We want a six-axis collaborative robot arm for small factories that move parts between conveyors by hand today. It comes with a two-finger gripper and a floor pedestal with a laser scanner, so a customer can anchor it and start. Plan on 3,000 a year. It has to carry 5 kg, gripper included, at 850 mm from the base axis with the tool pointing down, and turn each axis at up to 180°/s. Parts are up to 95 mm wide. It should come back to a point within ±0.15 mm.

People work right beside it. It must slow when someone comes near, and stop when it bumps into them. If the power fails it must hold itself up, sinking no more than 50 mm at the gripper, and we need to be able to free a joint by hand. No loose cables along the arm, and the base and the three wrist axes need a full turn each way. The arm alone should stay under 21 kg so two people can lift it on. It runs from our existing cabinet at 48 V, fused at 9 A, about 200 W in normal work, and the arm needs IP54. A technician should be able to swap a joint on site with hand tools.

The tool face is ISO 9409-1-50-4-M6. The base must also fit stands already out there: four M8 on a 132 mm circle, and two 8 mm dowels 120 mm apart. Keep the pedestal with its scanner inside 550 × 450 mm of floor, cables aside, and its top no higher than 550 mm. We turn, mill, weld and assemble in house. Outside we have the usual foundries, forges, moulders, extruders, sheet-metal and stamping shops, rubber and spring makers, board assemblers, heat treaters and coaters.

**Design reasoning**

**What the reach asks of each axis**

I take an upper arm of 425 mm and a forearm of 392.25 mm. With the arm level and the tool down, the tool axis is √(911.9² + 109.15²) = 918 mm from the base axis. At 850 mm the wrist can still work about 330 mm above or below the shoulder.

The worst static load has the arm stretched and 5 kg between the finger pads, 122 mm beyond the tool face. From wrist 1 the load is √(94.65² + 204.5²) = 225 mm away, and from the shoulder 1,043 mm. Link masses below are estimates, to be weighed.

| Axis | Static need, N m | Gear's average limit | Peak |
|---|---|---|---|
| Base | none from gravity | 108 | 150 |
| Shoulder | 5 × 9.81 × 1.043 = 51, plus arm 9.7 × 9.81 × 0.57 = 54: 105 | 108 | 150 |
| Elbow | 30 for the load, about 46 in all | 108 | 150 |
| Wrist 1 | 11.1 for the load, about 12 in all | 11 | 28 |
| Wrist 2 | 5 × 9.81 × 0.2045 = 10, plus a little | 11 | 28 |
| Wrist 3 | small for centred loads | 11 | 28 |

So there are two groups: three heavy axes and three light ones.

**Two joint sizes, three of each**

| Choice | Taken | Alternative, and why it loses |
|---|---|---|
| Drives | a complete drive in each joint, large and small | One large size throughout adds about 2.5 kg at each wrist: some 7.5 kg on the arm and 62 N m at the shoulder, which then needs 167 N m against a peak of 150 |
| Gear | hollow strain wave unit, 101:1 | At 51:1 the large motor needs about twice the torque |
| Holding | pin that catches a star wheel | A friction brake holds at any angle, but its magnet must overcome the full clamping spring; the pin needs a 2 W solenoid |
| Wires | through the joints' hollow axles | Outside loops snag, and need slack for two turns |
| Arm | 86 mm tube, 3.25 wall | A 60 mm tube of that wall bends 3.1 times as much |

Each joint is a T. Its output is on the axis, and its side port, square to that, is bolted to a neighbouring joint or a tube. The base and shoulder joints couple directly.

**Motor and gear**

180°/s is 30 rpm, and 30 × 101 = 3,030 rpm at the motor. Taking 70 % gear efficiency, the large motor gives 2.3 × 101 × 0.7 = 163 N m, and the small one 0.5 × 101 × 0.7 = 35. Both cover their peaks. The gear's own crossed rollers carry the next link, so I add no further output bearing. At the base they take the shoulder's 105 N m as a tilting moment, and up to 240 when its clutch slips; this must be checked against the gear maker's limit.

In a large joint, an optical disc on the motor shaft gives 1,280 × 4 × 101 counts a turn, or 0.011 mm at 918 mm. A 17-bit magnetic ring on the hollow axle gives the output angle at switch-on, but only within one turn; the controller must remember which turn it is.

**Holding without power**

A spring lifts the 9 mm head of a pin between the star's five arms, and the solenoid pushes it clear once the motor has taken the load. At the start of its stroke the solenoid has 0.7 N against the spring's 0.3. With the cap off, a finger on the plunger frees the joint.

The price is play: up to 360 / 5 = 72° at the motor, or 0.7° at the joint. Shoulder, elbow and wrist 1 together let the gripper sink about 13 + 8 + 3 = 24 mm.

The star is clamped between bronze washers and slips on a hard stop. I estimate 205 to 240 N m at a large joint and 38 to 45 at a small one, with dry friction of 0.3 to 0.35. That is above the drive's peak and below the gears' momentary limits of 284 and 54. It also slips after a fall through the play: at the lower friction, and without the gears' losses, by 13 × 105 / (205 − 105) + 8 × 46 / (205 − 46) + 3 × 12 / (38 − 12) = 17 mm at the gripper, which makes 41 mm in all. Three arms would let it sink 69 mm, and four just over 50. More than five would leave the pin less time to rise between them: at full speed one already passes it every 4 ms.

**A coupling that opens from outside**

The gap at a joint is 5.95 mm (large), too narrow to insert a 16 mm screw. So ten hexagon screws stand in the neighbouring part, their heads pass keyholes in the output flange, and a twist of 7° (9° on the small joints) brings them home against a pin. With the PTFE slide ring pushed back, 4.15 mm remains over the washers for a spanner 4 mm thick.

Ten M4 at 4 kN, with friction of 0.15, hold 10 × 4,000 × 0.15 × 0.05 = 300 N m, more than the clutch passes. A rubber ring then fills the gap.

**Tubes and elbow**

With about 75 N m at its middle, the upper tube turns by 75,000 × 277 / (69,000 × 724,000) = 0.0004 rad, or 0.35 mm at the load. The tubes are bonded to their end pieces and cross-pinned. The elbow bend carries the forearm back beside the upper arm. Its hollow is wider than both mouths, so it needs a sand core.

**Gripper**

Each finger rides on a parallelogram, so its pad stays parallel. A motor turns an M6 screw, whose nut swings both drive links. The pads open to 2 × (17 + 56 sin 53° − 7) = 109 mm. With 1,000 N at the nut, each finger gets 500 × 9.36 / 55.1 = 85 N closed and 500 × 9.36 / 33.7 = 139 N open. At a friction of 0.5, 85 N a side holds 85 N of weight; the heaviest part weighs 45 N. Turning at 180°/s adds 4.6 × 3.14² × 0.918 = 42 N sideways, which makes √(45² + 42²) = 62 N. Starts and stops come on top, so the controller must limit acceleration with heavy parts.

**Pieces and how they are made**

The joints need 9,000 housings a year of each size, which pays for dies.

| Pieces | Material | Process and what it asks |
|---|---|---|
| Housings | aluminium A380 | die-cast with 1° draft, seats bored |
| Caps | PC-ABS V0 | moulded, 2° draft |
| Cap gaskets | foam | die-cut flat |
| Output flanges | aluminium 7075-T6 | turned, keyholes milled |
| Motor shafts | 42CrMo4 | turned, hardened, ground |
| Brake stars; friction washers | spring steel; phosphor bronze | stamped |
| Heat-sink and cover plates | aluminium 5052-H32 | stamped |
| Tubes, tube flanges, base plate, tool flange | aluminium 6061-T6 | turned and drilled; base plate also milled |
| Elbow bend | aluminium A356 | cast round a sand core, milled |
| Slide rings; flat rings | PTFE; NBR | turned; moulded |
| Links; fingers | S355; 6061-T6 | stamped; laser-cut, eyes finished in a jig |
| Link and brake pins | 23MnB4 | headed, hardened; link pins ground |
| Pedestal | S235 | laser-cut, bent, welded, powder-coated |

Gears, motor kits, bearings, seals, encoders, solenoids, the gripper motor and the scanner are bought.

**Wires that twist with the joints**

200 W at 48 V is 4.2 A, and the cabinet allows 9 A without end. Up to the elbow each pole has three AWG22 wires, because one thick wire wouldn't bear the twist. Wires are tied at both ends of each axle, 130 mm apart in the large joints and 100 in the small. A full turn is then 2,770 and 3,600° a metre, of 2,990 and 3,950 allowed. Beyond the elbow, fuses of 5 and 2.5 A protect single pairs. An RS-485 pair links the boards. Along the arm, only the gripper's short lead is outside.

**Pedestal**

It is a welded box, 400 × 400 × 500 mm, anchored to the floor. Its 12.7 mm top gives the M8 screws 12 mm of thread. A rear hatch opens to the anchors.

**Assembly and service**

1. Bond the stator into the housing; insert the shaft on a mandrel, then add gear and output flange.
2. From the cap side, fit brake, heat-sink plate, board, encoders and cover plate.
3. Test each joint on the bench, then couple from the base outward, plugging in each one.
4. Fit rings and caps, then the gripper.

To swap a joint, remove caps, rings and the radial grease screws, loosen its screws, twist it off and unplug it; at the upper tube the screws come right out.

**Check against the brief**

| Target | Verdict |
|---|---|
| 850 mm, tool down | met, 918 mm |
| 5 kg | met within peak torque; continuous holding is missed at wrist 1 in its worst attitude, 12 N m against 11. It holds without end to about 100 mm from the tool face; beyond that the controller limits the time |
| 180°/s | met by gear and motor speed; at full stretch the shoulder has only 45 N m left to accelerate upward, and lifting there at full speed takes 105 × 3.14 / 0.7 / 48 = 9.8 A or more, over the fuse's 9 A, so the controller must slow long lifts |
| 95 mm parts | met, 109 mm |
| ±0.15 mm | to be tested |
| Slow near people, stop on contact | missed behind the pedestal, which hides people from the single scanner; elsewhere, and on contact by motor current, to be tested. Two scanners at diagonally opposite corners must take its place, on a box narrower than 400 mm |
| Sink under 50 mm, hand release | from rest met by the sum, about 41 mm, play and slip together. Missed by far if the power fails in a full-speed descent: load and arm bring at least (5 × 1.043² + 9.7 × 0.57²) × 3.14² / 2 = 42 J, which take 42 / (205 − 105) = 0.42 rad, or 440 mm, to stop; whether the pin catches the star at that speed, and the arm that it strikes bears the blow, is to be tested. Near people the controller holds descents to 250 mm/s at the gripper, or 0.24 rad/s at the shoulder, which brings 8.6 × 0.24² / 2 = 0.25 J and adds 0.25 / (205 − 105) = 0.0025 rad, or 3 mm, to the sink from rest; does the buyer want this everywhere, at the cost of 180°/s downward? A joint can be freed by hand, but only once its cap is unscrewed, which is slow if someone is trapped; each cap needs a sunk, sealed push button over the plunger |
| Full turns, no loose cables | travel met, 360° each way, with all wires inside but the gripper's short lead; the twist in the axles is only 7 to 9 % under what is allowed, so they must be cycled through full turns before release; there are no end stops, so the controller must guard wires and links |
| Under 21 kg | 18.4 kg estimated; to be weighed |
| 48 V, 9 A, 200 W | voltage met; current held down by the controller; power to be tested |
| IP54 | arm to be tested; gripper linkage and pedestal are open |
| Joint swap with hand tools | provided for; to be tried with the thin spanner |
| Tool face and base pattern | met: four M6 and a 6 mm dowel hole on 50 mm, 63 mm spigot, 31.5 mm recess; in the base four 8.5 mm holes on 132 mm, and a hole and a slot for 8 mm dowels 120 mm apart |
| 550 × 450 mm floor, 550 mm high | met with one scanner, about 494 × 400 and 500; to be worked out with two |

The shoulder's 105 N m is close to the gear's limit of 108, so long work at full stretch shortens its life; how far is to be worked out from a typical work cycle before release. The clutch depends on dry friction and needs a slip test.

The model that follows has one scanner and no release buttons yet. Next:

1. Lay out the pedestal for both scanners and check its anchors; this holds up release.
2. Draw the release buttons and test the caps for IP54 with them; this holds it up too.
3. Cut the power at rest and in loaded descents, up to full speed, and check the sink, the stars' arms and the speed set for descents near people; until then the arm can't run beside people.
4. Before release, cycle the wires through full turns, check the base gear's tilting moment with its maker, and work out the shoulder gear's life.

design.py (build123d, millimetres) builds the pieces and their assembly, and ends with product, the parts list, where each made piece names the folder of its shop programs. Its other words: bodies: what moves as one, the first standing still; joins: how the copies of a body hold; joints: a tree, each at 0 in the pose drawn; stops: copies that meet at the end of a range; loops: pins that close a linkage; couples: gears, screws, belts and cables; followers: pushed along until they touch; springs: their two ends; order: each copy with the way it comes from, and how far; show: about six seconds of the product at work; stands: false if it is held, hung or bolted down; mounted: what a wall, door or bench holds; yearly: how many are made in a year; spec: the ratings, loads, sizes and flows of such a product; drives: what moves each axis; tools: tool points with their payload; harnesses: wires and cables with their ends, holds and runs, cut to length; tolerances: datums, sizes and fits that matter, by piece. Part 1 of 4:

FILE: design.py
"""Six-axis collaborative arm (5 kg, 850 mm) with a two-finger gripper, on a pedestal with a laser scanner."""

from collections import defaultdict
from functools import cache
from math import asin, atan2, cos, degrees, dist, hypot, radians, sin, tan

from build123d import *


# ---------------------------------------------------------------- axes
SHOULDER_HEIGHT = 89.2
UPPER_ARM = 425
FOREARM = 392.25
FOREARM_OFFSET = 119.7
WRIST_LENGTH = 94.65
TOOL_LENGTH = 82.3
POSE = {"base": 1, "shoulder": -120, "elbow": 105, "wrist 1": -74, "wrist 2": -52, "wrist 3": -135}  # controller angles
TRAVEL = 360  # each way from the controller's zero
SPEED = 180
RATIO = 101

# ---------------------------------------------------------------- joint modules
# A module's z runs from its output to its cap, and its side port looks along +x from z = 0.
MODULE_SIZES = dict(  # (large, small)
    body_d=(117, 76),
    port_d=(116, 75),
    port=(70.5, 46),  # seam of the side port
    seam=(-65.35, -47),  # seam of the output
    mouth=(-58.3, -39.6),  # the housing's end at the output; with the slide ring pushed against it, a spanner 4 thick reaches the screws
    blend=(6, 5),
    rim=(41, 25),  # the slanted rim, where it crosses the axis
    slant=(17.5, 20),
    top=(70, 56),
    crown=(2.5, 1.2),
    cap_edge=(7, 8),
    cap_wall=(2.2, 1.8),
    wall=(3, 2.4),
    # keyhole coupling
    lip=(1.1, 1.7),
    spigot_d=(112, 72),
    spigot=(5, 4.5),
    coupling_pcd=(100, 63),
    screw=(4, 3),
    coupling_screw=(16, 12),
    washer=(0.8, 0.5),
    keyhole_d=(8.5, 6.7),
    twist=(7, 9),
    window_d=(26, 18),
    window_w=(19, 13),
    window_top=(42, 26),
    slide_ring_d=(113, 72.4),
    flat_ring_bore=(112.1, 71.7),
    # hat-type strain wave gear, sizes 25 and 14
    gear_d=(110, 70),
    gear_pcd=(102, 64),
    gear_angles=(range(15, 360, 30), range(0, 360, 45)),
    gear_screw=(35, 25),
    gear_seat=(-28, -20),
    gear_face=(-50, -36.5),
    hat_brim=(3.3, 2.4),
    hat_bore=(88, 48),
    race_d=(91, 56),
    spline_d=(85, 50),
    spline_face=(-62, -43.5),
    spline_pcd=(77, 44),
    spline_screws=(16, 8),
    pilot_d=(68, 38),
    cam_d=(61.3, 34.8),
    cam_w=(11, 6.5),
    cam_pcd=(23.5, 15.2),
    cam_screw=(3, 2),
    sleeve=((31, 35), (19.6, 22)),  # the wave generator's: bore, seal track
    sleeve_seal_d=(42, 28),
    # frameless motor, its shaft and bearings (bore, outside, width)
    stator_d=(85, 50),
    stator_bore=(54, 30.6),
    stack=((-15, 8), (-7, 7)),
    winding=(7, 4.4),
    front_bearing=((30, 42, 7), (20, 27, 4)),
    retaining_ring=((43.5, 0.9, 0.8, 2.2), (27.95, 0.6, 0.53, 1.5)),  # groove and its width, the ring's thickness and wall
    rear_bearing=((25, 37, 7), (17, 26, 5)),
    seal_d=(37, 26),
    carrier_d=(92, 54),
    carrier=(4.5, 3.5),
    carrier_flange=(2, 1.5),
    shaft_bore=(17, 10.5),
    tail_d=(22, 14),
    axle_d=(15.875, 9.525),  # 5/8 and 3/8 inch tube
    axle_bore=(13.4, 7.4),
    axle_bearing=((15, 21, 4), (9, 14, 4.5)),
    grommet=((3.7, 7, 12), (2.1, 5, 7)),  # bore, square neck, height
    tie_drop=(4.5, 2.8),  # from the output's face to the tie on the wire bush
    deck=(19.5, 15.5),  # top of the motor's barrel
    # The brake star's clutch runs dry. At a friction of 0.3 to 0.35 it slips at 205 to 240 and 38 to 45 N m at the joint,
    # between the drives' peak and the gears' momentary limit of 284 and 54
    star_hub_d=(29, 21),
    star_arm=((10, 9.5, 0.4, 7), (6, 6, 0.15, 5)),  # radius and width of its root, bulge of its flanks, blend into the hub
    clutch_d=(35.6, 26.2),
    friction_washer=(0.76, 0.61),
    keyway=(1, 0.8),  # depth
    disc_spring=((22.4, 34.6, 0.5), (14.3, 25.7, 0.4)),  # bore, outside, thickness
    disc_springs=(2, 1),  # nested
    disc_spring_free=(1.2, 0.9),
    disc_spring_load=(118, 63),  # N each, fitted on the flat top of their curve, where the stack's tolerance hardly tells
    circlip=((21, 1.2, 2.8, 4.2), (13.4, 1, 2.1, 3.5)),  # DIN 471: groove, thickness, back, lugs
    # under the cap, with angles from the side port
    post_r=(50, 30.5),
    posts=((45, 135, 225, 315), (60, 180, 300)),
    ribs=((60, 75, 90, 105, 120, 195, 240, 255, 270, 285, 300), (90, 225, 270)),
    brake_r=(48, 28.5),
    brake_angle=(152, 112.5),
    lead_angle=(-12, 152),
    lead_w=(9.525, 6.35),
    board_d=(108, 68.8),
    board_w=(80, 80),
    hub_d=(34, 25),
    disc_d=(45, 36),
    disc_lines=(1280, 1000),  # both at the read head's pitch of 0.1
    magnet_hub_d=(22, 15),
    cover_keyhole=((14, 9.6), (9, 6.2)),  # diameter, and how far off the axis
    head_angle=(180, 240),
    reader_angle=(220, 30),
    cap_standoff=(12, 6),
    pad=((4, -30, 26, 16), (-20.8, 0.8, 9, 16)),  # x, y, length and width of the power stage
    sockets=({
        "axle power": (35, 12.5, 0), "axle bus": (42, 24, 90), "port power": (41, -21, 180), "port bus": (45, 15.5, 90),
        "motor": (33.5, 0, 90), "brake": (-47, 7, 90), "encoder": (-42, -7, 90), "reader": (-43.5, -17, 90), "wrist power": (33.5, 23.5, 180)}, {
        "axle power": (2.2, 25.6, -7), "axle bus": (3.8, -27, 8), "port power": (20.5, -14.5, 145), "port bus": (25, 11.5, 0),
        "motor": (-18, 13.8, 52), "brake": (-29, 7.5, 75), "encoder": (-25.5, -16, 122), "reader": (19.5, 17.8, 0)}),
    rated=(108, 11),
    peak=(150, 28),
)
PITCH = {2: 0.4, 3: 0.5, 4: 0.7, 5: 0.8, 6: 1.0, 8: 1.25, 12: 1.5}
CLEAR = {2: 2.4, 3: 3.4, 4: 4.5, 5: 5.5, 6: 6.6, 8: 8.5}
FIT = 0.03  # off a spigot that slides into its bore
COUPLING_FIT = 0.1  # off a coupling's spigot, which is twisted home by hand
BOND = 0.06  # play of a bonded seat
TIGHT = 0.02  # interference of a press fit
STOCK = 0.5  # left on a casting for machining
DRAFT = 1
CAP_DRAFT, BAY_DRAFT = 2, 3
LEAD_IN = 0.4
RIM_GAP = 0.1  # keeps a socket's rim off the flange's lip
GASKET, GASKET_SQUEEZED, GASKET_W = 3.2, 2.15, 3.2  # self-adhesive closed-cell foam; cap and rim stray by a third of its squeeze
SEALING_WASHER = (3.2, 6, 0.5)  # under each cap screw
RING_SQUEEZE = 0.3  # on each side of the forearm ring
SLIDE_COLLAR, SEAM_SQUEEZE = 1, 0.2  # the squeeze is on each side of a joint's flat ring
BEAD_OUT, BEAD_T = 1.7, 1.6
SKIRT, SKIRT_PLAY, SKIRT_END = 1.6, 0.4, 50  # the bead laps the housing so far, from that angle off the side port
CAP_GUIDES, CAP_GUIDE_R = (55, 105, 155, 205, 255, 305), 0.6  # ribs in the skirt
LABEL_PANEL, CAP_RIB, RELIEF = (135, 28, 45), 1.2, 0.3  # on the small cap: the panel's angle, width and top
COUPLING_ANGLES = [side * a for side in (1, -1) for a in (30, 60, 90, 120, 150)]
GREASE_HOLE, GREASE_SPOT, GREASE_THREAD = 3.2, 6, 5.5
GREASE_RELIEF = (6.35, 0.35)  # diameter and depth
POST_D, POST_THREAD = 6, 10
POST_PILOT_D, POST_PILOT, POST_RELIEF = 3.175, 2.5, 3.2  # reamed for the board standoff's shank; the thread starts under the relief
PIN_D, PIN_L = 3, 6  # alignment and cross pins
SPLINE_SCREW, CAM_SCREW, CAM_WEB, PILOT = 10, 8, 3, 1.5
SEAL_W, SEAL_OVER = 4, 0.25
SEAL_RECESS = SEAL_W + 0.3
WIRE_BUSH_WALL, WIRE_BUSH_L, WIRE_BUSH_SEAT = 2, 2, 0.8
TIE_W, TIE_LUG_W, TIE_BARB = 2.5, 3, 0.8  # a cable tie, and the lug that it is drawn round
LUG_LEAN = 4  # degrees on the lug's flanks, where the mould's halves shut on each other
GROMMET_LIP = 0.7
O_RING_CORD, O_RING_GROOVE = 1, (1.35, 0.78)  # the groove's width and depth
GAP_PAD_T = 2.5  # the transistors sink 0.5 into it
WAVE_GAP = 0.6  # for the bearings' wave spring, which is drawn flat
DISH = 0.17  # what is left of a fitted disc spring's cone
PRESSING = 0.1  # washer springs are drawn this far into their seats, and not at their free height
STAR_T, STAR_ARMS, STAR_TIP, STAR_GAP = 1.52, 5, 2.1, 0.6  # the gap is over the lowered pin's head
FENCE = 30  # degrees each way from the side port
KEYWAY_W, CLUTCH_PLAY = 3.175, 0.15
BRAKE_PIN_D, BRAKE_GUIDE, BRAKE_RIB, PLUNGER_D = 4, 14, 7, 2
PIN_HEAD_D, PIN_HEAD_T, BRAKE_STROKE = 9, 2.5, 3
SPRING_D, SPRING_WIRE, SPRING_FITTED, SPRING_FREE = 3.2, 0.25, 9, 15  # 0.6 N with the pin down and 0.3 N with it up
SOLENOID = (10, 11, 16)
SOLENOID_PILOT, SOLENOID_PITCH, SOLENOID_FOOT = 5, 15.6, 0.8
SINK_T, SPACER, BOARD_T, STANDOFF, COVER_T = 2.28, 3, 1.6, 13, 1.52
STANDOFF_FLATS, STANDOFF_STUD, STANDOFF_SCREWED = 5.5, 16, 6.8
STANDOFF_SPIGOT, STANDOFF_TOP, STANDOFF_THREAD = 4.5, STANDOFF + COVER_T - 0.2, 7
BRACKET, BRACKET_L, HEAD_PITCH, HEAD_H, HEAD_SCREW = 6.35, 18, 12, 7.8, 2
DISC_T, DISC_THREAD = 0.6, 4.2
MAGNET_T, MAGNET_SCREW, HUB_SCREW = 2.5, 3, 5
READER = (7, 14, 4.4)  # output encoder's head
READER_PITCH, READER_PILOT = 9, 3
SOCKET_REF = {name: f"J{k + 1}" for k, name in enumerate(MODULE_SIZES["sockets"][0])}
TONGUE = (3, 8, 1.6)  # in the large cover plate: width, length, and the slot round it


class Size:
    """One column of the table, and the levels that follow from it."""

    def __init__(self, name, column):
        self.name = name
        vars(self).update({key: pair[column] for key, pair in MODULE_SIZES.items()})
        self.r = self.body_d / 2
        self.port_face = self.port - self.spigot
        self.head_face = self.seam + self.lip
        self.gap = self.mouth - self.head_face
        self.coupling_thread = self.coupling_screw - self.washer - self.lip - self.spigot + 1.2
        self.plate_seat = self.gear_seat + self.carrier_flange
        self.gear_thread = self.gear_screw - (self.plate_seat - self.gear_face) + 1.2
        self.cam_z = self.spline_face + PILOT + 1
        self.nose = self.cam_z + self.cam_w - 1
        self.front_z = self.gear_seat + 0.5
        self.rear_z = self.stack[1] + 1.5
        self.rear_top = self.rear_z + self.rear_bearing[2]
        self.front_top = self.front_z + self.front_bearing[2]
        self.ring_groove = (self.retaining_ring[0], self.front_top - 0.05, self.front_top - 0.05 + self.retaining_ring[1])  # diameter, from, to
        self.pilot_top = self.spline_face + PILOT
        self.axle_z = self.seam - self.spigot + 1.4
        self.star_z = self.deck + PIN_HEAD_T + STAR_GAP
        self.star_r = self.brake_r - PLUNGER_D / 2 - 0.8
        self.shoulder = self.star_z - self.friction_washer
        self.spring_z = self.star_z + STAR_T + self.friction_washer
        self.clip_z = self.spring_z + self.disc_springs * self.disc_spring[2] + DISH
        self.clip_groove = (self.circlip[0], self.clip_z - 0.1, self.clip_z + self.circlip[1])  # diameter, from, to
        self.sink_z = self.deck + PIN_HEAD_T + BRAKE_STROKE
        self.sink_top = self.sink_z + SINK_T
        self.lead_slot = (self.stator_d / 2 + 1, 5, self.stack[1] - 0.5)  # radius of its middle, length, floor
        self.lead_nose = self.stator_d / 2 - 0.4
        self.board_z = self.sink_top + SPACER
        self.board_top = self.board_z + BOARD_T
        self.disc_z = self.sink_top + 10
        self.disc_top = self.disc_z + DISC_T
        self.axle_bearing_z = self.disc_top - self.axle_bearing[2]
        self.shaft_end = self.axle_bearing_z - 1
        self.set_screw_z = self.shaft_end - 2.1
        self.keyway_floor = self.tail_d / 2 - self.keyway
        self.disc_pcd = self.hub_d - 4.5
        self.disc_bore = self.axle_bearing[1] + 2
        self.head_r = self.disc_d / 2 + 5
        self.cover_z = self.board_top + STANDOFF
        self.magnet_screw_z = self.disc_top + 1.8
        self.magnet_z = self.disc_top + 3
        self.magnet_d = self.tail_d + 6
        self.reader_r = self.magnet_d / 2 + 0.5 + READER[0] / 2
        self.axle_top = self.magnet_z + MAGNET_T
        self.cap_floor = self.cover_z + COVER_T + self.cap_standoff
        self.wire_r = self.board_d / 2 - 3
        self.grip_z = self.cover_z + self.grommet[2] - TIE_BARB - TIE_W / 2
        self.barb_z = WIRE_BUSH_L - WIRE_BUSH_SEAT - self.tie_drop - TIE_W / 2 - 0.2
        self.lug_faces = (self.axle_bore / 2 + 0.1, self.axle_bore / 2 + WIRE_BUSH_WALL - 0.25)  # from the axis
        self.rim_plane = Plane(origin=(0, 0, self.rim), x_dir=(cos(radians(self.slant)), 0, sin(radians(self.slant))),
                               z_dir=(-sin(radians(self.slant)), 0, cos(radians(self.slant))))
        self.port_plane = Plane(origin=(self.port, 0, 0), x_dir=(0, 0, 1), z_dir=(1, 0, 0))
        # machined bores from the output end (diameter, up to z): slide ring, gear, the bearing plate's pilot, stator, rear bearing
        self.bores = [(self.slide_ring_d + 0.2, self.mouth + 7.2), (self.gear_d, self.plate_seat),
                      (self.carrier_d, self.gear_seat + self.carrier + 0.3), (self.stator_d, self.stack[1]),
                      (self.rear_bearing[1], self.rear_top + WAVE_GAP)]
        self.bore_mouths = [self.mouth, *[z for _, z in self.bores[:3]], self.rear_z - 0.5]


LARGE, SMALL = Size("Large", 0), Size("Small", 1)
WRIST_2_EXTRA = WRIST_LENGTH + SMALL.seam - SMALL.port  # its output flange has a thicker lip
WRIST_2_SCREW = 14

# ---------------------------------------------------------------- base, tubes, elbow
BASE_D, BASE_RIM, BASE_CONE = 149, 8, 18
BASE_H = SHOULDER_HEIGHT + LARGE.seam
BASE_PCD, BASE_POCKET = 132, 22
BASE_POCKET_R = LARGE.r + BASE_POCKET / 2
BASE_DOWEL, BASE_DOWEL_PCD, BASE_DOWEL_L = 8, 120, 12
BASE_DOWEL_SLOT, BASE_DOWEL_DEPTH = 10, BASE_DOWEL_L / 2 + 0.5  # one dowel locates the plate in a hole, the other clocks it in a slot
BASE_ROOM_D, BASE_FLOOR = 86, 3
GLAND_THREAD, GLAND_FLATS, GLAND_X, GLAND_Z, GLAND_WALL = 12, 15, 58.5, 9.5, 16
GLAND_BAY = 40  # open above and below, for a socket and a spanner
BASE_CABLE_D = 7.2
EARTH_STUD, EARTH_STUD_L, EARTH_LUG = (-14, 26), 10, 0.8
TUBE_D, TUBE_FLANGE = 86, 3.5
TUBE_BORE, TUBE_SEAT_D, TUBE_SEAT = 79.5, 80, 22
TUBE_FLANGE_BORE = 73
TUBE_L = UPPER_ARM - 2 * (LARGE.port + TUBE_FLANGE)
FORE_D, FORE_START, FORE_COLLAR = 75, 64, 1.5
FORE_BORE, FORE_SEAT_D, FORE_SEAT = 69.5, 70, 20
FORE_FLANGE = SMALL.lip + SMALL.gap + FORE_COLLAR
FORE_L = FOREARM - SMALL.port - FORE_FLANGE - FORE_START
CROSS_PINS = (8, 14)  # from a tube's end
BEND_SEAM = FOREARM_OFFSET + LARGE.seam
BEND_COLLAR = 46
BEND_WALL, BEND_BOSS, SAND_STOCK = 4, 13, 2
BEND_BORE = FORE_SEAT_D - 2 * BEND_WALL
TIE_MOUNT = (10, 4)  # side and height
BEND_ROWS = [(0, BEND_COLLAR, 0, LARGE.port_d), (6, 20, 26, 116), (34, 0, 54, 92), (FORE_START, 0, 90, FORE_D)]  # x, z, tilt, diameter

# ---------------------------------------------------------------- tool flange, ISO 9409-1-50-4-M6
TOOL_H = TOOL_LENGTH + SMALL.seam
TOOL_SPIGOT_D, TOOL_SPIGOT = 63, 6.5
TOOL_RECESS_D, TOOL_RECESS = 31.5, 6.5
TOOL_PCD, TOOL_SCREW, TOOL_THREAD, TOOL_DOWEL = 50, 6, 8.5, 6
TOOL_POSITION = 0.02  # zone for register and dowel hole, in the flange and in the gripper's adapter
TOOL_SEAM = (26.5, 0.5, 0.3)  # the fine line round it: z, width, depth
TOOL_CHAMFER = 0.5  # at the mouths of threads and dowel hole
TOOL_PORT_D, TOOL_PORT_CAP, TOOL_PORT_DIMPLE = 8, 10, 5.5  # in the middle of the recess, shut by a plug
TOOL_ROOM_D, TOOL_FLOOR = 55, 12.5
TOOL_BOARD_D, TOOL_BOARD_HOLES, TOOL_BOARD_THREAD = 50, 41, 6.5
TOOL_SOCKETS = {"J1": (-16.5, 4.5, 90), "J2": (-17.5, -5, 90), "J3": (10, 0, 90)}  # power, bus, tool connector
TOOL_NETS = ["AI2", "AI3", "DI9", "DI8", "+24V", "DO9", "DO8", "GND"]  # pins 1 to 8 of the M8 connector
SOCKET_THREAD, SOCKET_Z, SOCKET_OUT = (8, 1), 21, 9

# ---------------------------------------------------------------- gripper; z from the tool face, x across the fingers
GRIP_D, GRIP_BORE = 68, 64
ADAPTER_T, PALM_Z, PALM_TOP, GRIP_STEP = 4, 29, 34, 1.5
ADAPTER_SPIGOT = 3
TOOL_SCREW_SEAT = (11, 1)  # counterbore
GRIP_TURN = 45  # from the fingers to the dowel and the cable
TIE_R, TIE_ANGLES, TIE_SEAT = 28, (65, 115, 245, 295), (6, 3.3)
INNER_PIVOT, OUTER_PIVOT = (17, 49), (29, 40)
LINK_L, LINK_W, LINK_T, LEVER = 56, 7, 2.66, 11
LINK_BOSS, LINK_BLEND = 10, 6  # at the drive link's pivot, where a rated grip makes 90 MPa
FINGER_T, FINGER_L, FINGER_EYE, PAD_T, PAD_L = 9.53, 34, 5, 2, 22
PAD_MIDDLE = FINGER_L - 2 - PAD_L / 2
OPEN, SHUT = 53, round(degrees(asin((FINGER_EYE + PAD_T - INNER_PIVOT[0]) / LINK_L)), 1)  # the links' angle from the axis
LEVER_ANGLE = -90 - (OPEN + SHUT) / 2  # from its link
NUT_TRAVEL = 2 * LEVER * sin(radians(OPEN - SHUT) / 2)
GRIP_POINT = INNER_PIVOT[1] + LINK_L * cos(radians(OPEN + SHUT) / 2) + PAD_MIDDLE  # between the pads, half shut
BUSH_BORE, BUSH_D, BUSH_L = 4, 5.5, 10  # ISO 3547
LINK_GAP = BUSH_L + 0.2  # between the shoulders of a pin
HEEL = 5  # of a guide link, which lands on the palm when the fingers are open
LUG_IN, LUG_TOP = INNER_PIVOT[0] - FINGER_EYE, INNER_PIVOT[1] + FINGER_EYE
NUT_H, NUT_SLOT, NUT_SLOT_X = 9, 4.1, 3.9
LEAD_SCREW, LEAD_SCREW_END, SCREW_COLLAR = 6, 60, 2
MOTOR_D, MOTOR_L, MOTOR_PCD, MOTOR_ANGLES = 43, 23.6, 35, (60, 120, 240, 300)
MOTOR_PILOT, MOTOR_FLANGE, MOTOR_NOSE = 18, 15, 1
MOTOR_PIN, MOTOR_PINS = 2.5, 10  # diameter and pitch
THRUST_BEARING = (6, 12, 4.5)
SCREW_PLAY = 0.4  # end play, between the motor's flange and the lead screw's collar
THRUST_Z = PALM_Z + MOTOR_NOSE + SCREW_PLAY + SCREW_COLLAR
BOSS_D, BOSS_TOP, BOSS_BLEND = 16, 38.3, 8  # over the thrust bearing
GRIP_BOARD_PCD, GRIP_BOARD_ANGLES = 57, (90, 200, 340)
GRIP_SOCKETS = {"J1": (20.5, -17.2, 50), "J2": (-26.4, -3.5, 98), "J3": (26.7, 0, 90)}  # lead, motor, Hall sensors
GRIP_NETS = ["AI2", "DI8", "+24V", "DO9", "DO8", "GND"]  # the lead's cores
GRIP_CABLE_Z, GRIP_CABLE_D = 14, 3.8

# ---------------------------------------------------------------- pedestal and scanner
PEDESTAL_W, PEDESTAL_H = 400, 500
TOP_T, WALL_T, FOOT_T, WALL_BEND = 12.7, 2.66, 6.35, 3
TOP_CHAMFER = 0.5  # round the top plate's upper edge; its lower edge and those of the walls lie in the seams
FOOT_OPENING, ANCHOR_D, ANCHOR_PITCH = 260, 14, 320
HATCH, HATCH_Z, HATCH_LAP = (240, 380), 260, 18  # in the back, for the anchor bolts
HATCH_CORNER, HATCH_CHAMFER = 12, 0.4
CLINCH_HOLE = 5.4  # for the hatch's M4 self-clinching nuts
SCANNER_D, SCANNER_H, SCANNER_FOOT, SCANNER_HEAD = 88, 98, 9, 42
SCANNER_AT = (-20, -PEDESTAL_W / 2 - 46, 356)
SCANNER_HOLES = [(x, 76) for x in (-18, 18)]  # x and height on its back

UP, DOWN = (Align.CENTER, Align.CENTER, Align.MIN), (Align.CENTER, Align.CENTER, Align.MAX)
FLIP = Rot(180, 0, 0)
OUTWARD = Rot(0, 90, 0)  # turns z to +x


# ================================================================ features
def polar(r, angle):
    return r * cos(radians(angle)), r * sin(radians(angle))


def evenly(count):
    """Angles of a bolt circle that straddles the x axis."""
    return [(k + 0.5) * 360 / count for k in range(count)]


def circle_of(pcd, angles, z=0):
    return [Rot(0, 0, a) * Pos(pcd / 2, 0, z) for a in angles]


def pair_at(r, angle, pitch, z=0):
    return [Rot(0, 0, angle) * Pos(r, side * pitch / 2, z) for side in (-1, 1)]


def drafted(height):
    return height * tan(radians(DRAFT))


def section(outside, inside=(), rounds=0):
    """Half section about z, from the outside and the bore as (diameter, z), both with z rising."""
    back = list(inside)[::-1] or [(0, outside[-1][1]), (0, outside[0][1])]
    with BuildSketch(Plane.XZ) as half:
        Polygon(*[(d / 2, z) for d, z in [*outside, *back]], align=None)
        if rounds:
            fillet(half.vertices().filter_by(lambda v: v.X > 0), rounds)
    return half.sketch


def band(bore, d, z0, z1):
    return section([(d, z0), (d, z1)], [(bore, z0), (bore, z1)])


def turned(outside, inside=()):
    with BuildPart() as piece:
        revolve(section(outside, inside), Axis.Z)
    return piece.part


def ring(bore, d, z0, z1):
    return turned([(d, z0), (d, z1)], [(bore, z0), (bore, z1)])


def lead_in(d, z, way, c=LEAD_IN):
    """A chamfered edge in a profile: way 1 starts a diameter at z, -1 ends it; c is negative in a bore."""
    return [(d - 2 * c, z), (d, z + way * abs(c))][::way]


def hole(d, depth):
    Cylinder(d / 2, depth, align=DOWN, mode=Mode.SUBTRACT)


def spot_face(d):
    Cylinder(d / 2, 3, align=UP, mode=Mode.SUBTRACT)


def stepped_hole(d, depth, drill, drilled):
    add(turned([(drill, -drilled), (drill, -depth), (d, -depth), (d, 0)]), mode=Mode.SUBTRACT)


def drill_depth(d, thread):
    return thread + 1.6 * PITCH[d]


def tap_drill(d):
    return {8: 6.8}.get(d, round(d - PITCH[d], 2))


def tapped(d, thread):
    stepped_hole(d, thread, tap_drill(d), drill_depth(d, thread))


def reamed(d, depth):
    stepped_hole(d, depth, round(d - 0.2, 1), depth + 0.7)


def coupling_socket(s, seam):
    """The half of a coupling that holds the screws, under the plane seam: recess, threads and pin hole."""
    at = seam.location
    add(at * turned([(s.spigot_d, -s.spigot), *lead_in(s.spigot_d, -RIM_GAP, -1, -0.3)]), mode=Mode.SUBTRACT)
    with Locations([at * p for p in circle_of(s.coupling_pcd, COUPLING_ANGLES, -s.spigot)]):
        tapped(s.screw, s.coupling_thread)
    with Locations(at * Pos(-s.coupling_pcd / 2, 0, -s.spigot)):
        reamed(PIN_D - TIGHT, PIN_L / 2)


def grease_hole(s, seam):
    with Locations(seam.location * grease_place(s)):
        hole(GREASE_HOLE, 3)
        spot_face(GREASE_SPOT)


def grease_place(s):
    return Pos(s.port_d / 2 - 0.2, 0, -s.spigot / 2) * OUTWARD


def keyholes(s, seam, lip):
    """The other half of a coupling, whose seam lies at that z: ten keyholes and the groove for the alignment pin."""
    r = s.coupling_pcd / 2
    with BuildSketch(Plane.XY.offset(seam - s.spigot)) as slots:
        for a in COUPLING_ANGLES:
            SlotArc(Edge.make_circle(r, start_angle=a, end_angle=a + s.twist), CLEAR[s.screw])
            with Locations(polar(r, a + s.twist)):
                Circle(s.keyhole_d / 2)
    extrude(slots.sketch, s.spigot + lip, dir=(0, 0, 1), mode=Mode.SUBTRACT)
    with BuildSketch(Plane.XY.offset(seam - s.spigot)) as groove:
        SlotArc(Edge.make_circle(r, start_angle=180, end_angle=180 + s.twist), PIN_D + 0.2)
    extrude(groove.sketch, PIN_L / 2 + 0.5, dir=(0, 0, 1), mode=Mode.SUBTRACT)


def spigot_profile(s, seam):
    return [*lead_in(s.spigot_d - COUPLING_FIT, seam - s.spigot, 1), (s.spigot_d - COUPLING_FIT, seam), (s.port_d, seam)]


def grease_thread(s, seam):
    """The screw's head reaches past the seam, so the lip is cut back under it."""
    with Locations(Pos(s.spigot_d / 2, 0, seam - s.spigot / 2) * OUTWARD):
        tapped(3, GREASE_THREAD)
    with Locations(Pos(s.port_d / 2 - GREASE_RELIEF[1], 0, seam - s.spigot / 2) * OUTWARD):
        spot_face(GREASE_RELIEF[0])


# ================================================================ housing
def barrels(s):
    Cylinder(s.r, 3 * s.top, rotation=(0, 0, 180))
    with Locations(OUTWARD):
        Cylinder(s.port_d / 2, s.port + 20, align=UP)


def over_the_rim(s, r):
    """All above the slanted rim, but for the middle, where barrel and posts stand up into the cap."""
    with BuildPart() as room:
        Cylinder(r, 2 * s.top, align=UP)
        split(bisect_by=s.rim_plane, keep=Keep.TOP)
        middle = s.r - s.wall - 1
        Cone(middle + drafted(s.sink_top), middle, s.sink_top, align=UP, mode=Mode.SUBTRACT)
    return room.part


def blend_and_trim(s, tee, stock):
    """Blends the two barrels, and cuts them off at the slanted rim, the side port and the mouth."""
    on_both = lambda p: abs(hypot(p.X, p.Y) - s.r) + abs(hypot(p.Y, p.Z) - s.port_d / 2) < 0.01
    fillet(tee.edges().filter_by(GeomType.BSPLINE).filter_by(lambda e: on_both(e.start_point())), s.blend)
    add(over_the_rim(s, s.r + 5), mode=Mode.SUBTRACT)
    with Locations(s.port_plane.offset(stock - RIM_GAP).location * FLIP, Pos(0, 0, s.mouth - stock)):
        hole(s.body_d + 10, s.top)


def housing_skin(s):
    with BuildPart() as skin:
        barrels(s)
        blend_and_trim(s, skin, STOCK)
    return skin.part


@cache
def gear_core(s):
    """The cast room for gear and motor."""
    rows, z = [], s.mouth - STOCK
    for d, top in s.bores[:-1]:
        rows += [(d - 0.6, z), (d - 0.6 - 2 * drafted(top - STOCK - z), top - STOCK)]
        z = top - STOCK
    ceiling, (seat, shoulder) = s.stack[1] + s.winding + 1, s.bores[-1]
    rows += [(s.stator_d - 2.4, z), (s.stator_d - 3, ceiling), (seat + 5.6, ceiling), (seat + 5, s.rear_z - 0.5),
             (seat - 0.6, s.rear_z - 0.5), (seat - 1.2, shoulder - STOCK), (seat - 4, shoulder - STOCK), (seat - 4.3, s.deck)]
    return turned(rows)


@cache
def cap_core(s):
    """The cast room under the cap and round the motor's barrel, with its ribs, posts and bosses; the posts and the brake pin's seat have stock on top."""
    floor, barrel, high = s.gear_seat + s.carrier + 3, s.stator_d + 2 * s.wall, s.top + 5
    bore = lambda z: s.body_d - 2 * s.wall - 2 * drafted(s.r - z)
    foot = Plane.XY.offset(floor - 1)
    webs = [(s.ribs, 1.6, s.deck - 4), (s.posts, 4, s.deck), ([s.brake_angle], BRAKE_RIB, s.deck),
            (s.gear_angles, 2 * s.screw, s.plate_seat + s.gear_thread + 3.5)]
    with BuildPart() as core:
        revolve(section([(barrel, s.deck), (barrel + 2 * drafted(s.deck - floor), floor), (bore(floor), floor), (bore(high), high)], rounds=1), Axis.Z)
        for angles, width, top in webs:
            with BuildSketch(foot):
                with Locations(circle_of(barrel - 6, angles)):
                    Rectangle(20, width + 2 * drafted(top - floor), align=(Align.MIN, Align.CENTER))
            extrude(amount=top - floor + 1, taper=DRAFT, mode=Mode.SUBTRACT)
        width = POST_D + 0.2 + 2 * drafted(s.sink_z - floor)
        with BuildSketch(foot):
            with Locations(circle_of(2 * s.post_r + 10, s.posts)):
                SlotCenterToCenter(10, width)
        extrude(amount=s.sink_z - STOCK - floor + 1, taper=DRAFT, mode=Mode.SUBTRACT)
        with Locations(circle_of(2 * s.post_r, s.posts, s.sink_z + STOCK)):
            hole(POST_D, 3 * STOCK)
        with Locations(circle_of(2 * s.brake_r, [s.brake_angle], s.deck + STOCK)):
            hole(BRAKE_RIB - 0.2, 2 * STOCK)
        if s is LARGE:  # the side ribs run on up the wall beside the board
            for a in [a for a in s.ribs if abs(sin(radians(a))) > 0.8]:
                with BuildSketch(Plane.XY.offset(s.deck - 5)):
                    with Locations(circle_of(s.body_d - 16, [a])):
                        Rectangle(8, 1.6, align=(Align.MIN, Align.CENTER))
                extrude(amount=15, taper=DRAFT, mode=Mode.SUBTRACT)
        height = s.sink_z - floor + 0.8
        with BuildSketch(foot):  # a fence between the brake star and the wires from the side port
            Circle(s.star_r + 2.4 + drafted(height))
            Circle(barrel / 2 - 2, mode=Mode.SUBTRACT)
            Polygon((0, 0), polar(s.body_d, -FENCE), polar(s.body_d, FENCE), align=None, mode=Mode.INTERSECT)
        extrude(amount=height, taper=DRAFT, mode=Mode.SUBTRACT)
        with Locations((0, 0, s.deck)):
            Cone(s.star_r + 0.7, s.star_r + 0.7 + drafted(10), 10, align=UP)
    return core.part


def window_outline(s, grow):
    with BuildSketch() as keyhole:
        Circle(s.window_d / 2 + grow)
        with Locations((s.window_top / 2, 0)):
            RectangleRounded(s.window_top + 2 * grow, s.window_w + 2 * grow, 3 + grow)
    return keyhole.sketch


@cache
def port_core(s):
    """The cast pockets between the side port's ribs, and the keyhole window for the wires; z runs out of the port."""
    floor, face = 0.45 * s.r, s.port_face + STOCK
    r, depth, foot = s.spigot_d / 2 - 0.9, face - floor, Plane.XY.offset(floor)
    with BuildPart() as window:
        extrude(window_outline(s, 0), face - s.r + s.wall + 3.5, taper=2 * DRAFT)
    with BuildPart() as core:
        with Locations(foot):
            Cone(r - drafted(depth), r, depth, align=UP)
        Cylinder(s.r, 3 * s.top, rotation=(0, 90, 0), mode=Mode.SUBTRACT)
        with BuildSketch(foot):
            with Locations(circle_of(s.coupling_pcd + 6, [*COUPLING_ANGLES, 180])):
                SlotCenterToCenter(6, 2 * s.screw + 2 * drafted(depth))
        extrude(amount=depth, taper=DRAFT, mode=Mode.SUBTRACT)
        with BuildSketch(foot):
            with PolarLocations(s.window_d / 2, 12):
                Rectangle(r, 1.6 + 2 * drafted(depth), align=(Align.MIN, Align.CENTER))
        extrude(amount=depth - 1.5, taper=DRAFT, mode=Mode.SUBTRACT)
        extrude(foot * window_outline(s, 2.4), depth - 1, taper=DRAFT, mode=Mode.SUBTRACT)
        add(Pos(0, 0, face) * FLIP * window.part)
        with Locations((0, 0, face)):
            Cone(s.spigot_d / 2 - 0.6, s.spigot_d / 2 - 0.3, s.spigot - RIM_GAP, align=UP)
    return s.port_plane.offset(-s.port) * core.part


@cache
def make_housing(s):
    with BuildPart() as housing:
        barrels(s)
        add(gear_core(s), mode=Mode.SUBTRACT)
        for (d, top), mouth in zip(s.bores, s.bore_mouths):
            revolve(section([(d + 2 * LEAD_IN, mouth - 1), *lead_in(d, mouth, 1, -LEAD_IN), (d, top)]), Axis.Z, mode=Mode.SUBTRACT)
        add(cap_core(s), mode=Mode.SUBTRACT)
        with Locations([p * FLIP for p in circle_of(s.gear_pcd, s.gear_angles, s.plate_seat)]):
            tapped(s.screw, s.gear_thread)
        with Locations(circle_of(2 * s.post_r, s.posts, s.sink_z)):
            spot_face(POST_D + 1)
            tapped(3, POST_THREAD)
            hole(POST_PILOT_D, POST_PILOT)
        with Locations(circle_of(2 * s.brake_r, [s.brake_angle], s.deck)):
            spot_face(PIN_HEAD_D + 1)
            hole(BRAKE_PIN_D, BRAKE_GUIDE + 1)
            hole(BRAKE_PIN_D - 0.2, BRAKE_GUIDE + SPRING_FITTED)
        r, length, floor = s.lead_slot
        with BuildSketch(Plane.XY.offset(floor)):  # the motor leads' way out of the barrel
            with Locations(circle_of(2 * r, [s.lead_angle])):
                SlotCenterToCenter(length, s.lead_w)
        extrude(amount=s.sink_z - floor, mode=Mode.SUBTRACT)
        coupling_socket(s, s.port_plane)
        add(port_core(s), mode=Mode.SUBTRACT)
        blend_and_trim(s, housing, 0)
        grease_hole(s, s.port_plane)
    return housing.part


# ================================================================ cap
def dome(s, wall):
    """The cap's tapered and crowned body, that much under its outside."""
    low = s.rim - s.r * tan(radians(s.slant)) - 2
    shoulder = s.top - wall - 1.3 * s.crown
    foot = s.r - 0.3 - wall
    edge = foot - (shoulder - low) * tan(radians(CAP_DRAFT))
    with BuildPart() as body:
        with BuildSketch(Plane.XZ) as half:
            with BuildLine():
                Polyline((0, s.top - wall), (0, low), (foot, low), (edge, shoulder))
                TangentArc((0, s.top - wall), (edge, shoulder), tangent=(1, 0))
            make_face()
            fillet(half.vertices().sort_by_distance((edge, shoulder, 0))[0], s.cap_edge - wall)
        revolve(axis=Axis.Z)
    return body.part


def screw_bays(s, z, width):
    with BuildSketch(Plane.XY.offset(z)) as bays:
        with Locations(circle_of(2 * s.post_r + 14, s.posts)):
            SlotCenterToCenter(14, width)
    return bays.sketch


def cap_reliefs(s):
    """The raised panel for a label, and the fine rib under the rear screw."""
    angle, width, top = LABEL_PANEL
    with BuildPart() as reliefs:
        with BuildSketch(Plane.YZ.rotated((0, 0, angle))):
            RectangleRounded(width, 2 * top, 1.5)
        extrude(amount=s.body_d)
        with Locations(circle_of(s.body_d, [180])):
            Box(16, CAP_RIB, top, align=UP)
        add(dome(s, -RELIEF), mode=Mode.INTERSECT)
    return reliefs.part


def rim_outline(s, r):
    """Where a cylinder about the axis meets the slanted rim."""
    with BuildSketch() as outline:
        Ellipse(r / cos(radians(s.slant)), r)
    return outline.sketch


def slanted_disc(s, r, top):
    """Drafted along the axis, from the skirt's edge to that height over the rim."""
    rise = lambda h: Pos(0, 0, h / cos(radians(s.slant))) * s.rim_plane.location
    with BuildPart() as disc:
        loft([rise(h) * rim_outline(s, r - drafted(h)) for h in (-SKIRT - 1, top)], ruled=True)
    return disc.part


def under_the_cap(s):
    """All below the skirt's edge, which rises to clear the side port's blend."""
    end, far = polar(s.r, SKIRT_END)[0], s.r + 30
    edge = [(x, s.rim + x * tan(radians(s.slant)) + h / cos(radians(s.slant))) for x, h in ((-far, -SKIRT), (end, -SKIRT), (s.r - 2, 1), (far, 1))]
    with BuildPart() as room:
        with BuildSketch(Plane.XZ):
            Polygon((-far, -20), (far, -20), *edge[::-1], align=None)
        extrude(amount=far, both=True)
    return room.part


@cache
def cap_skin(s):
    with BuildPart() as skin:
        add(dome(s, 0))
        if s is SMALL:
            add(cap_reliefs(s))
        split(bisect_by=s.rim_plane, keep=Keep.TOP)
        add(slanted_disc(s, s.r + BEAD_OUT, GASKET_SQUEEZED + BEAD_T))
        add(under_the_cap(s), mode=Mode.SUBTRACT)
        extrude(screw_bays(s, s.cap_floor + s.cap_wall, 6.4), 12, taper=-BAY_DRAFT, mode=Mode.SUBTRACT)
    return skin.part


@cache
def cap_room(s):
    """The gasket is stuck into the rebate behind the skirt. The skirt's ribs centre the cap on the housing."""
    with BuildPart() as room:
        add(slanted_disc(s, s.r + SKIRT_PLAY, GASKET_SQUEEZED))
        with Locations(circle_of(s.body_d + 2 * CAP_GUIDE_R, CAP_GUIDES)):
            Cylinder(CAP_GUIDE_R, s.top, align=UP, mode=Mode.SUBTRACT)
        add(dome(s, s.cap_wall))
        extrude(screw_bays(s, s.cap_floor, 9.4), 14, taper=-BAY_DRAFT, mode=Mode.SUBTRACT)
        with Locations(circle_of(2 * s.post_r, s.posts, s.cap_floor)):
            Cylinder(CLEAR[3] / 2, s.cap_wall, align=UP)
    return room.part


@cache
def make_cap(s):
    with BuildPart() as cap:
        add(cap_skin(s))
        add(cap_room(s), mode=Mode.SUBTRACT)
    return cap.part


@cache
def make_cap_gasket(s):
    with BuildPart() as gasket:
        extrude(rim_outline(s, s.r) - rim_outline(s, s.r - GASKET_W), GASKET)
    return gasket.part


# ================================================================ output side
def output_flange_profile(s, extra=0):
    """The bore holds the wire bush, the axle, and the seal that runs on the wave generator's sleeve."""
    seam = s.seam - extra
    outside = [*spigot_profile(s, seam), (s.port_d, s.head_face), (s.spline_d, s.head_face), (s.spline_d, s.spline_face),
               (s.pilot_d - FIT, s.spline_face), *lead_in(s.pilot_d - FIT, s.pilot_top, -1)]
    face, floor, seat, web = seam - s.spigot, s.pilot_top - SEAL_RECESS, s.axle_bore + 2 * WIRE_BUSH_WALL + 0.2, s.axle_bore + 0.7
    inside = [*lead_in(seat, face, 1, -0.2), (seat, face + WIRE_BUSH_SEAT), (web, face + WIRE_BUSH_SEAT), (web, s.axle_z), (s.axle_d + BOND, s.axle_z),
              *lead_in(s.axle_d + BOND, floor, -1, -0.3), (s.sleeve_seal_d, floor), *lead_in(s.sleeve_seal_d, s.pilot_top, -1, -LEAD_IN)]
    return outside, inside


def spline_screw_z(s):
    return s.seam - s.spigot + s.screw + 0.2


def grease_r(s):
    return s.pilot_d / 2 - 2.2


@cache
def make_output_flange(s, extra=0):
    seam = s.seam - extra
    with BuildPart() as flange:
        revolve(section(*output_flange_profile(s, extra)), Axis.Z)
        keyholes(s, seam, s.lip + extra)
        with Locations(circle_of(s.spline_pcd, evenly(s.spline_screws), spline_screw_z(s))):
            hole(2 * s.screw, 10)
            Cylinder(CLEAR[s.screw] / 2, 10, align=UP, mode=Mode.SUBTRACT)
        grease_thread(s, seam)
        with Locations(Pos(s.spigot_d / 2, 0, seam - s.spigot / 2) * OUTWARD):  # grease passage to the gear
            hole(tap_drill(3), s.spigot_d / 2 - grease_r(s) + 1.5)
        with Locations((grease_r(s), 0, s.pilot_top)):
            hole(2, s.pilot_top - seam + s.spigot / 2)
    return flange.part


def wire_bush_bore(s):
    return [(s.axle_bore + 2.4, 0), (s.axle_bore + 0.8, 0.6), (s.axle_bore + 0.1, 1.4), (s.axle_bore, WIRE_BUSH_L)]


def between_lug_flanks(s, end):
    """A wedge along x that narrows from the wire bush's ring down to that z."""
    half = lambda z: TIE_LUG_W / 2 + z * tan(radians(LUG_LEAN))
    with BuildPart() as wedge:
        with BuildSketch(Plane.YZ):
            Polygon((-half(end), end), (half(end), end), (half(WIRE_BUSH_L), WIRE_BUSH_L), (-half(WIRE_BUSH_L), WIRE_BUSH_L), align=None)
        extrude(amount=s.r)
    return wedge.part


@cache
def make_wire_bush(s):
    """Keeps the wires off the output flange's edge. They are tied to its lug, behind a barb, and turn with the output from there on."""
    d, end, (inner, outer) = s.axle_bore + 2 * WIRE_BUSH_WALL, s.barb_z - 1, s.lug_faces
    with BuildPart() as bush:
        with BuildSketch(Plane.XZ):
            Polygon((inner, 1.5), (inner + 0.2, end), (outer + TIE_BARB, end), (outer + TIE_BARB, s.barb_z), (outer, s.barb_z), (outer, 0), align=None)
        extrude(amount=TIE_LUG_W, both=True)
        add(between_lug_flanks(s, end), mode=Mode.INTERSECT)
        revolve(section([(d, 0), (d - 2 * drafted(WIRE_BUSH_L), WIRE_BUSH_L)], wire_bush_bore(s)), Axis.Z)
    return bush.part


def axle_profile(s):
    z0, z1, neck, seat = s.axle_z, s.axle_top, s.axle_bearing_z - 1, s.axle_bearing[0] - 0.01
    outside = [(s.axle_d, z0), (s.axle_d, neck - 0.5), (seat, neck), *lead_in(seat, z1, -1, 0.3)]
    return outside, [(s.axle_bore, z0), *lead_in(s.axle_bore, z1, -1, -0.2)]


@cache
def make_axle(s):
    """Guards the wires from the motor shaft, and brings the output's angle back to the cap, where it runs in the encoder hub's bearing."""
    return turned(*axle_profile(s))


def slide_ring_profile(s):
    """Its collar runs on the output flange's face."""
    z0, z1, z2 = s.head_face, s.head_face + SLIDE_COLLAR, s.mouth + 2
    return [(s.port_d, z0), (s.port_d, z1), (s.slide_ring_d, z1), (s.slide_ring_d, z2)], [(s.gear_d + 0.2, z0), (s.gear_d + 0.2, z2)]


@cache
def make_slide_ring(s):
    return turned(*slide_ring_profile(s))


@cache
def make_flat_ring(s):
    """Drawn as moulded, in 40 Shore A. Squeezed between the housing and the slide ring's collar, it presses that onto the flange with 0.1 N/mm2."""
    return ring(s.flat_ring_bore, s.port_d + 0.5, s.head_face + SLIDE_COLLAR - SEAM_SQUEEZE, s.mouth + SEAM_SQUEEZE)


@cache
def make_forearm_ring():
    """Covers the screws that hold wrist 1, squeezed between the walls of their groove."""
    return ring(SMALL.coupling_pcd + 6.5, SMALL.port_d + 0.5, SMALL.lip - RING_SQUEEZE, SMALL.lip + SMALL.gap + RING_SQUEEZE)


# ================================================================ gear unit
def roller_track(s, d):
    z = (s.gear_face + s.gear_seat - s.hat_brim) / 2
    return [(d, z - 2), (d + 3, z), (d, z + 2)]


def o_ring_groove(bore, face):
    width, depth = O_RING_GROOVE
    revolve(band(bore, bore + 2 * width, face - depth, face + depth), Axis.Z, mode=Mode.SUBTRACT)


@cache
def make_o_ring(bore):
    with BuildPart() as o_ring:
        Torus((bore + O_RING_CORD) / 2, O_RING_CORD / 2)
    return o_ring.part


@cache
def make_flexspline(s):
    """The hat, with the crossed roller bearing's outer race."""
    brim, d = s.gear_seat - s.hat_brim, s.gear_d - FIT
    with BuildPart() as hat:
        revolve(section([*lead_in(d, s.gear_face, 1), *lead_in(d, s.gear_seat, -1)],
                        [(s.race_d, s.gear_face), *roller_track(s, s.race_d), (s.race_d, brim), (s.cam_d + 1, brim), (s.cam_d + 1, s.cam_z),
                         (s.cam_d, s.cam_z), (s.cam_d, brim + 0.5), (s.hat_bore, brim + 0.5), (s.hat_bore, s.gear_seat)]), Axis.Z)
        o_ring_groove(s.hat_bore + 1, s.gear_seat)
        with Locations(circle_of(s.gear_pcd, s.gear_angles, s.gear_seat)):
            hole(CLEAR[s.screw], s.gear_seat - s.gear_face)
    return hat.part


@cache
def make_circular_spline(s):
    """The rigid ring, with the inner race."""
    race, top, mesh = s.race_d - 0.08, s.gear_seat - s.hat_brim - 0.6, s.cam_d + 1.1
    with BuildPart() as spline:
        revolve(section([(s.spline_d, s.spline_face), (s.spline_d, s.gear_face), (race, s.gear_face), *roller_track(s, race), (race, top)],
                        [(s.pilot_d, s.spline_face), (s.pilot_d, s.cam_z - 0.5), (mesh, s.cam_z - 0.5), (mesh, s.gear_face),
                         (s.pilot_d, s.gear_face), (s.pilot_d, top)]), Axis.Z)
        o_ring_groove(s.pilot_d, s.spline_face)
        with Locations([p * FLIP for p in circle_of(s.spline_pcd, evenly(s.spline_screws), s.spline_face)]):
            hole(s.screw, 7.5)
    return spline.part


@cache
def make_wave_generator(s):
    """Its sleeve runs in the output flange's seal, which keeps the grease out of the hollow shaft."""
    (pocket, track), d, web, top = s.sleeve, s.cam_d - 0.08, s.nose - CAM_WEB, s.cam_z + s.cam_w
    end = s.pilot_top - SEAL_W + 0.2
    with BuildPart() as cam:
        revolve(section([*lead_in(track, end, 1, 0.6), (track, s.cam_z), (d, s.cam_z), (d, top)],
                        [(pocket, end), (pocket, web), (s.shaft_bore, web), (s.shaft_bore, s.nose), (s.front_bearing[0], s.nose), (s.front_bearing[0], top)]), Axis.Z)
        with Locations(circle_of(s.cam_pcd, evenly(4), s.nose)):
            hole(s.cam_screw + 0.2, CAM_WEB)
    return cam.part


# ================================================================ motor
@cache
def make_stator(s):
    """The nose that its leads come out of clocks it in the housing's slot."""
    (z0, z1), d, coil_d, coil_bore = s.stack, s.stator_d - BOND, s.stator_d - 4, s.stator_bore + 2.5
    ends = lambda coil, iron, c: [(coil, z0 - s.winding), (coil, z0), *lead_in(iron, z0, 1, c), *lead_in(iron, z1, -1, c), (coil, z1), (coil, z1 + s.winding)]
    with BuildPart() as stator:
        revolve(section(ends(coil_d, d, 0.3), ends(coil_bore, s.stator_bore, -0.3)), Axis.Z)
        with Locations((s.lead_nose, 0, z1 + 1)):
            Box(3, s.lead_w - 0.6, s.winding - 1, align=(Align.MAX, Align.CENTER, Align.MIN))
    return stator.part


@cache
def make_rotor(s):
    (z0, z1), d, bore = s.stack, s.stator_bore - 1, s.front_bearing[0]
    return turned([*lead_in(d, z0, 1), *lead_in(d, z1, -1)], [*lead_in(bore, z0, 1, -0.3), *lead_in(bore, z1, -1, -0.3)])


def ground_seats(s):
    """Seal track, front and rear bearing seat (k5) and tail as diameter, from, to. The front bearing passes over the track without touching it."""
    front, rear, k5 = s.front_bearing[0], s.rear_bearing[0], 0.01
    return [(front - FIT, s.nose, s.front_z - 0.5), (front + k5, s.front_z - 0.5, s.front_top), (rear + k5, s.rear_z, s.shoulder),
            (s.tail_d + TIGHT, s.shoulder, s.shaft_end)]

def motor_shaft_profile(s, stock=0):
    (track, _, track_end), (front, *_), (rear, *_), (tail, *_) = [(d + 2 * stock, z0, z1) for d, z0, z1 in ground_seats(s)]
    collar, magnets = s.front_bearing[0] + 2, s.front_bearing[0] - BOND
    outside = [*lead_in(track, s.nose, 1, LEAD_IN + stock), (track, track_end - 0.5), (front, track_end), (front, s.front_top), (collar, s.front_top),
               (collar, s.stack[0]), (magnets, s.stack[0]), *lead_in(magnets, s.rear_z, -1, 0.3), (rear, s.rear_z),
               *lead_in(rear, s.shoulder, -1, 0.3 + stock), (tail, s.shoulder), *lead_in(tail, s.shaft_end, -1, 0.3 + stock)]
    return outside, [(s.shaft_bore, s.nose), (s.shaft_bore, s.shaft_end)]


@cache
def make_motor_shaft(s):
    with BuildPart() as shaft:
        revolve(section(*motor_shaft_profile(s)), Axis.Z)
        with Locations([p * FLIP for p in circle_of(s.cam_pcd, evenly(4), s.nose)]):
            tapped(s.cam_screw, CAM_SCREW - CAM_WEB + 1)
        root, z0, z1 = s.clip_groove
        revolve(band(root, s.tail_d + 1, z0, z1), Axis.Z, mode=Mode.SUBTRACT)
        with BuildSketch(Plane.YZ.offset(s.keyway_floor)):  # for the friction washers' tabs and the encoder hub's set screw
            SlotCenterPoint((0, s.shaft_end), (0, s.shoulder), KEYWAY_W)
        extrude(amount=5, mode=Mode.SUBTRACT)
    return shaft.part


def bearing_plate_profile(s):
    seat, pilot, d = s.front_bearing[1], s.carrier_d - FIT, s.gear_d - 0.4
    z0, z1, top, boss = s.front_z - 1.5 - SEAL_W, s.gear_seat + s.carrier, s.ring_groove[2] + 1.3, seat + 5.5
    outside = [*lead_in(boss, z0, 1), (boss, s.gear_seat), (d, s.gear_seat), *lead_in(d, s.plate_seat, -1, 0.3), (pilot, s.plate_seat),
               *lead_in(pilot, z1, -1), (boss, z1), *lead_in(boss, top, -1)]
    inside = [*lead_in(s.seal_d, z0, 1, -LEAD_IN), (s.seal_d, z0 + SEAL_W), (s.seal_d - 1, z0 + SEAL_W), (s.seal_d - 1, s.front_z),
              (seat, s.front_z), *lead_in(seat, top, -1, -0.3)]
    return outside, inside


@cache
def make_bearing_plate(s):
    """The gear seats on its flange, and the gear screws clamp both to the housing. Its shoulder and a retaining ring locate the front bearing."""
    with BuildPart() as plate:
        revolve(section(*bearing_plate_profile(s)), Axis.Z)
        revolve(band(s.seal_d, *s.ring_groove), Axis.Z, mode=Mode.SUBTRACT)
        with Locations(circle_of(s.gear_pcd, s.gear_angles, s.plate_seat)):
            hole(CLEAR[s.screw], s.carrier_flange)
    return plate.part


@cache
def make_retaining_ring(s):
    """One turn of flat wire, whose gap lets it close down into the bearing plate's bore."""
    d, _, t, wall = s.retaining_ring
    with BuildPart() as clip:
        with BuildSketch():
            Circle(d / 2)
            Circle(d / 2 - wall, mode=Mode.SUBTRACT)
            Rectangle(d, 4 * (d - s.front_bearing[1]), align=(Align.MIN, Align.CENTER), mode=Mode.SUBTRACT)
        extrude(amount=t)
    return clip.part


@cache
def make_shaft_seal(shaft, d):
    """Its back lies on z = 0, and its lip looks down, toward the grease."""
    return turned([(d + SEAL_OVER, -SEAL_W), *lead_in(d + SEAL_OVER, 0, -1, 0.3)],
                  [(d - 2, -SEAL_W), (d - 2, -1), (shaft + 2.6, -1), (shaft + 1.4, 0.5 - SEAL_W), (shaft - 0.8, 1 - SEAL_W), (shaft + 1, 0)])


def ball_track(d, w):
    return [(d, 0), (d, w / 2 - 1), (d + 2, w / 2), (d, w / 2 + 1), (d, w)]


@cache
def make_inner_ring(bore, d, w):
    return turned(ball_track(bore + 0.32 * (d - bore), w), [*lead_in(bore, 0, 1, -0.3), *lead_in(bore, w, -1, -0.3)])


@cache
def make_outer_ring(bore, d, w):
    """With the balls and the shields, which lie under the rings' faces"""
    land, split_d = bore + 0.68 * (d - bore), bore + 0.32 * (d - bore) + 0.06
    return turned([*lead_in(d, 0, 1, 0.3), *lead_in(d, w, -1, 0.3)],
                  [(land, 0), (land, 0.3), (split_d, 0.3), *ball_track(split_d, w)[1:-1], (split_d, w - 0.3), (land, w - 0.3), (land, w)])


@cache
def make_wave_spring(bore, d):
    return ring(bore, d, -PRESSING, WAVE_GAP + PRESSING)


# ================================================================ brake
@cache
def make_brake_star(s):
    """Light, with arms of even strength: the one that strikes the pin takes the whole star's energy. Five arms keep the sink from rest under 50."""
    root, wide, bulge, blend = s.star_arm
    with BuildSketch() as arm:
        with BuildLine():
            SagittaArc((root, wide / 2), (s.star_r, STAR_TIP / 2), bulge)
            Line((s.star_r, STAR_TIP / 2), (s.star_r, -STAR_TIP / 2))
            SagittaArc((s.star_r, -STAR_TIP / 2), (root, -wide / 2), bulge)
            Line((root, -wide / 2), (root, wide / 2))
        make_face()
    with BuildPart() as star:
        with BuildSketch() as outline:
            Circle(s.star_hub_d / 2)
            with PolarLocations(0, STAR_ARMS):
                add(arm.sketch)
            fillet(outline.vertices().filter_by(lambda v: Vector(v).length < s.star_r - 1), blend)
            fillet(outline.vertices().filter_by(lambda v: Vector(v).length > s.star_r), 0.8)
            Circle((s.tail_d + CLUTCH_PLAY) / 2, mode=Mode.SUBTRACT)
        extrude(amount=STAR_T)
    return star.part


@cache
def make_friction_washer(s):
    """One on each side of the star. Its tab turns it with the shaft, so that the star alone slips, steel on bronze."""
    with BuildPart() as washer:
        with BuildSketch():
            Circle(s.clutch_d / 2)
            Circle((s.tail_d + CLUTCH_PLAY) / 2, mode=Mode.SUBTRACT)
            with Locations((s.keyway_floor + 0.15, 0)):
                RectangleRounded(3, KEYWAY_W - 0.15, 0.3, align=(Align.MIN, Align.CENTER))
        extrude(amount=s.friction_washer)
    return washer.part


@cache
def make_disc_spring(s):
    """Its rim presses the star and its washers onto the shaft's shoulder, and its bore bears under the circlip."""
    bore, d, t = s.disc_spring
    return turned([(d, -PRESSING), (d, t - PRESSING)], [(bore, DISH + PRESSING), (bore, DISH + PRESSING + t)])


@cache
def make_circlip(s):
    groove, t, back, lug = s.circlip
    with BuildPart() as clip:
        with BuildSketch():
            with Locations((-back / 4, 0)):
                Circle(groove / 2 + 0.75 * back)
            with Locations((groove / 2, 0)):
                RectangleRounded(2 * lug, 2 * lug + 1, 1)
            Circle(groove / 2, mode=Mode.SUBTRACT)
            Rectangle(groove, 1, align=(Align.MIN, Align.CENTER), mode=Mode.SUBTRACT)
            with Locations(pair_at((groove + lug) / 2, 0, lug + 1)):
                Circle(lug / 4, mode=Mode.SUBTRACT)
        extrude(amount=t)
    return clip.part


def brake_pin_profile():
    shank = BRAKE_PIN_D - 0.1
    return [*lead_in(shank, -BRAKE_GUIDE, 1, 0.3), (shank, 0), (PIN_HEAD_D, 0), *lead_in(PIN_HEAD_D, PIN_HEAD_T, -1, 0.3)], []


@cache
def make_brake_pin():
    return turned(*brake_pin_profile())


@cache
def make_brake_spring():
    return ring(SPRING_D - 2 * SPRING_WIRE, SPRING_D, 0, SPRING_FITTED)


@cache
def make_solenoid():
    """Located by its pilot, and clocked by the two screws through its foot."""
    deep, wide, high = SOLENOID
    with BuildPart() as frame:
        Box(deep, wide, high, align=UP)
        with Locations((0, 0, 1.2)):
            Box(deep, wide - 2, high - 2.4, align=UP, mode=Mode.SUBTRACT)
            Cylinder(4.3, high - 2.4, align=UP)
        with BuildSketch():
            SlotCenterToCenter(SOLENOID_PITCH, 4.4, rotation=90)
        extrude(amount=SOLENOID_FOOT)
        with Locations(pair_at(0, 0, SOLENOID_PITCH, SOLENOID_FOOT)):
            hole(CLEAR[2], SOLENOID_FOOT)
        Cylinder((SOLENOID_PILOT - 0.1) / 2, SINK_T - 0.5, align=DOWN)
        Cylinder(PLUNGER_D / 2 + 0.03, 3 * high, mode=Mode.SUBTRACT)
        with Locations((0, 0, high - 3.1)):
            hole(5.1, high - 5)
    return frame.part
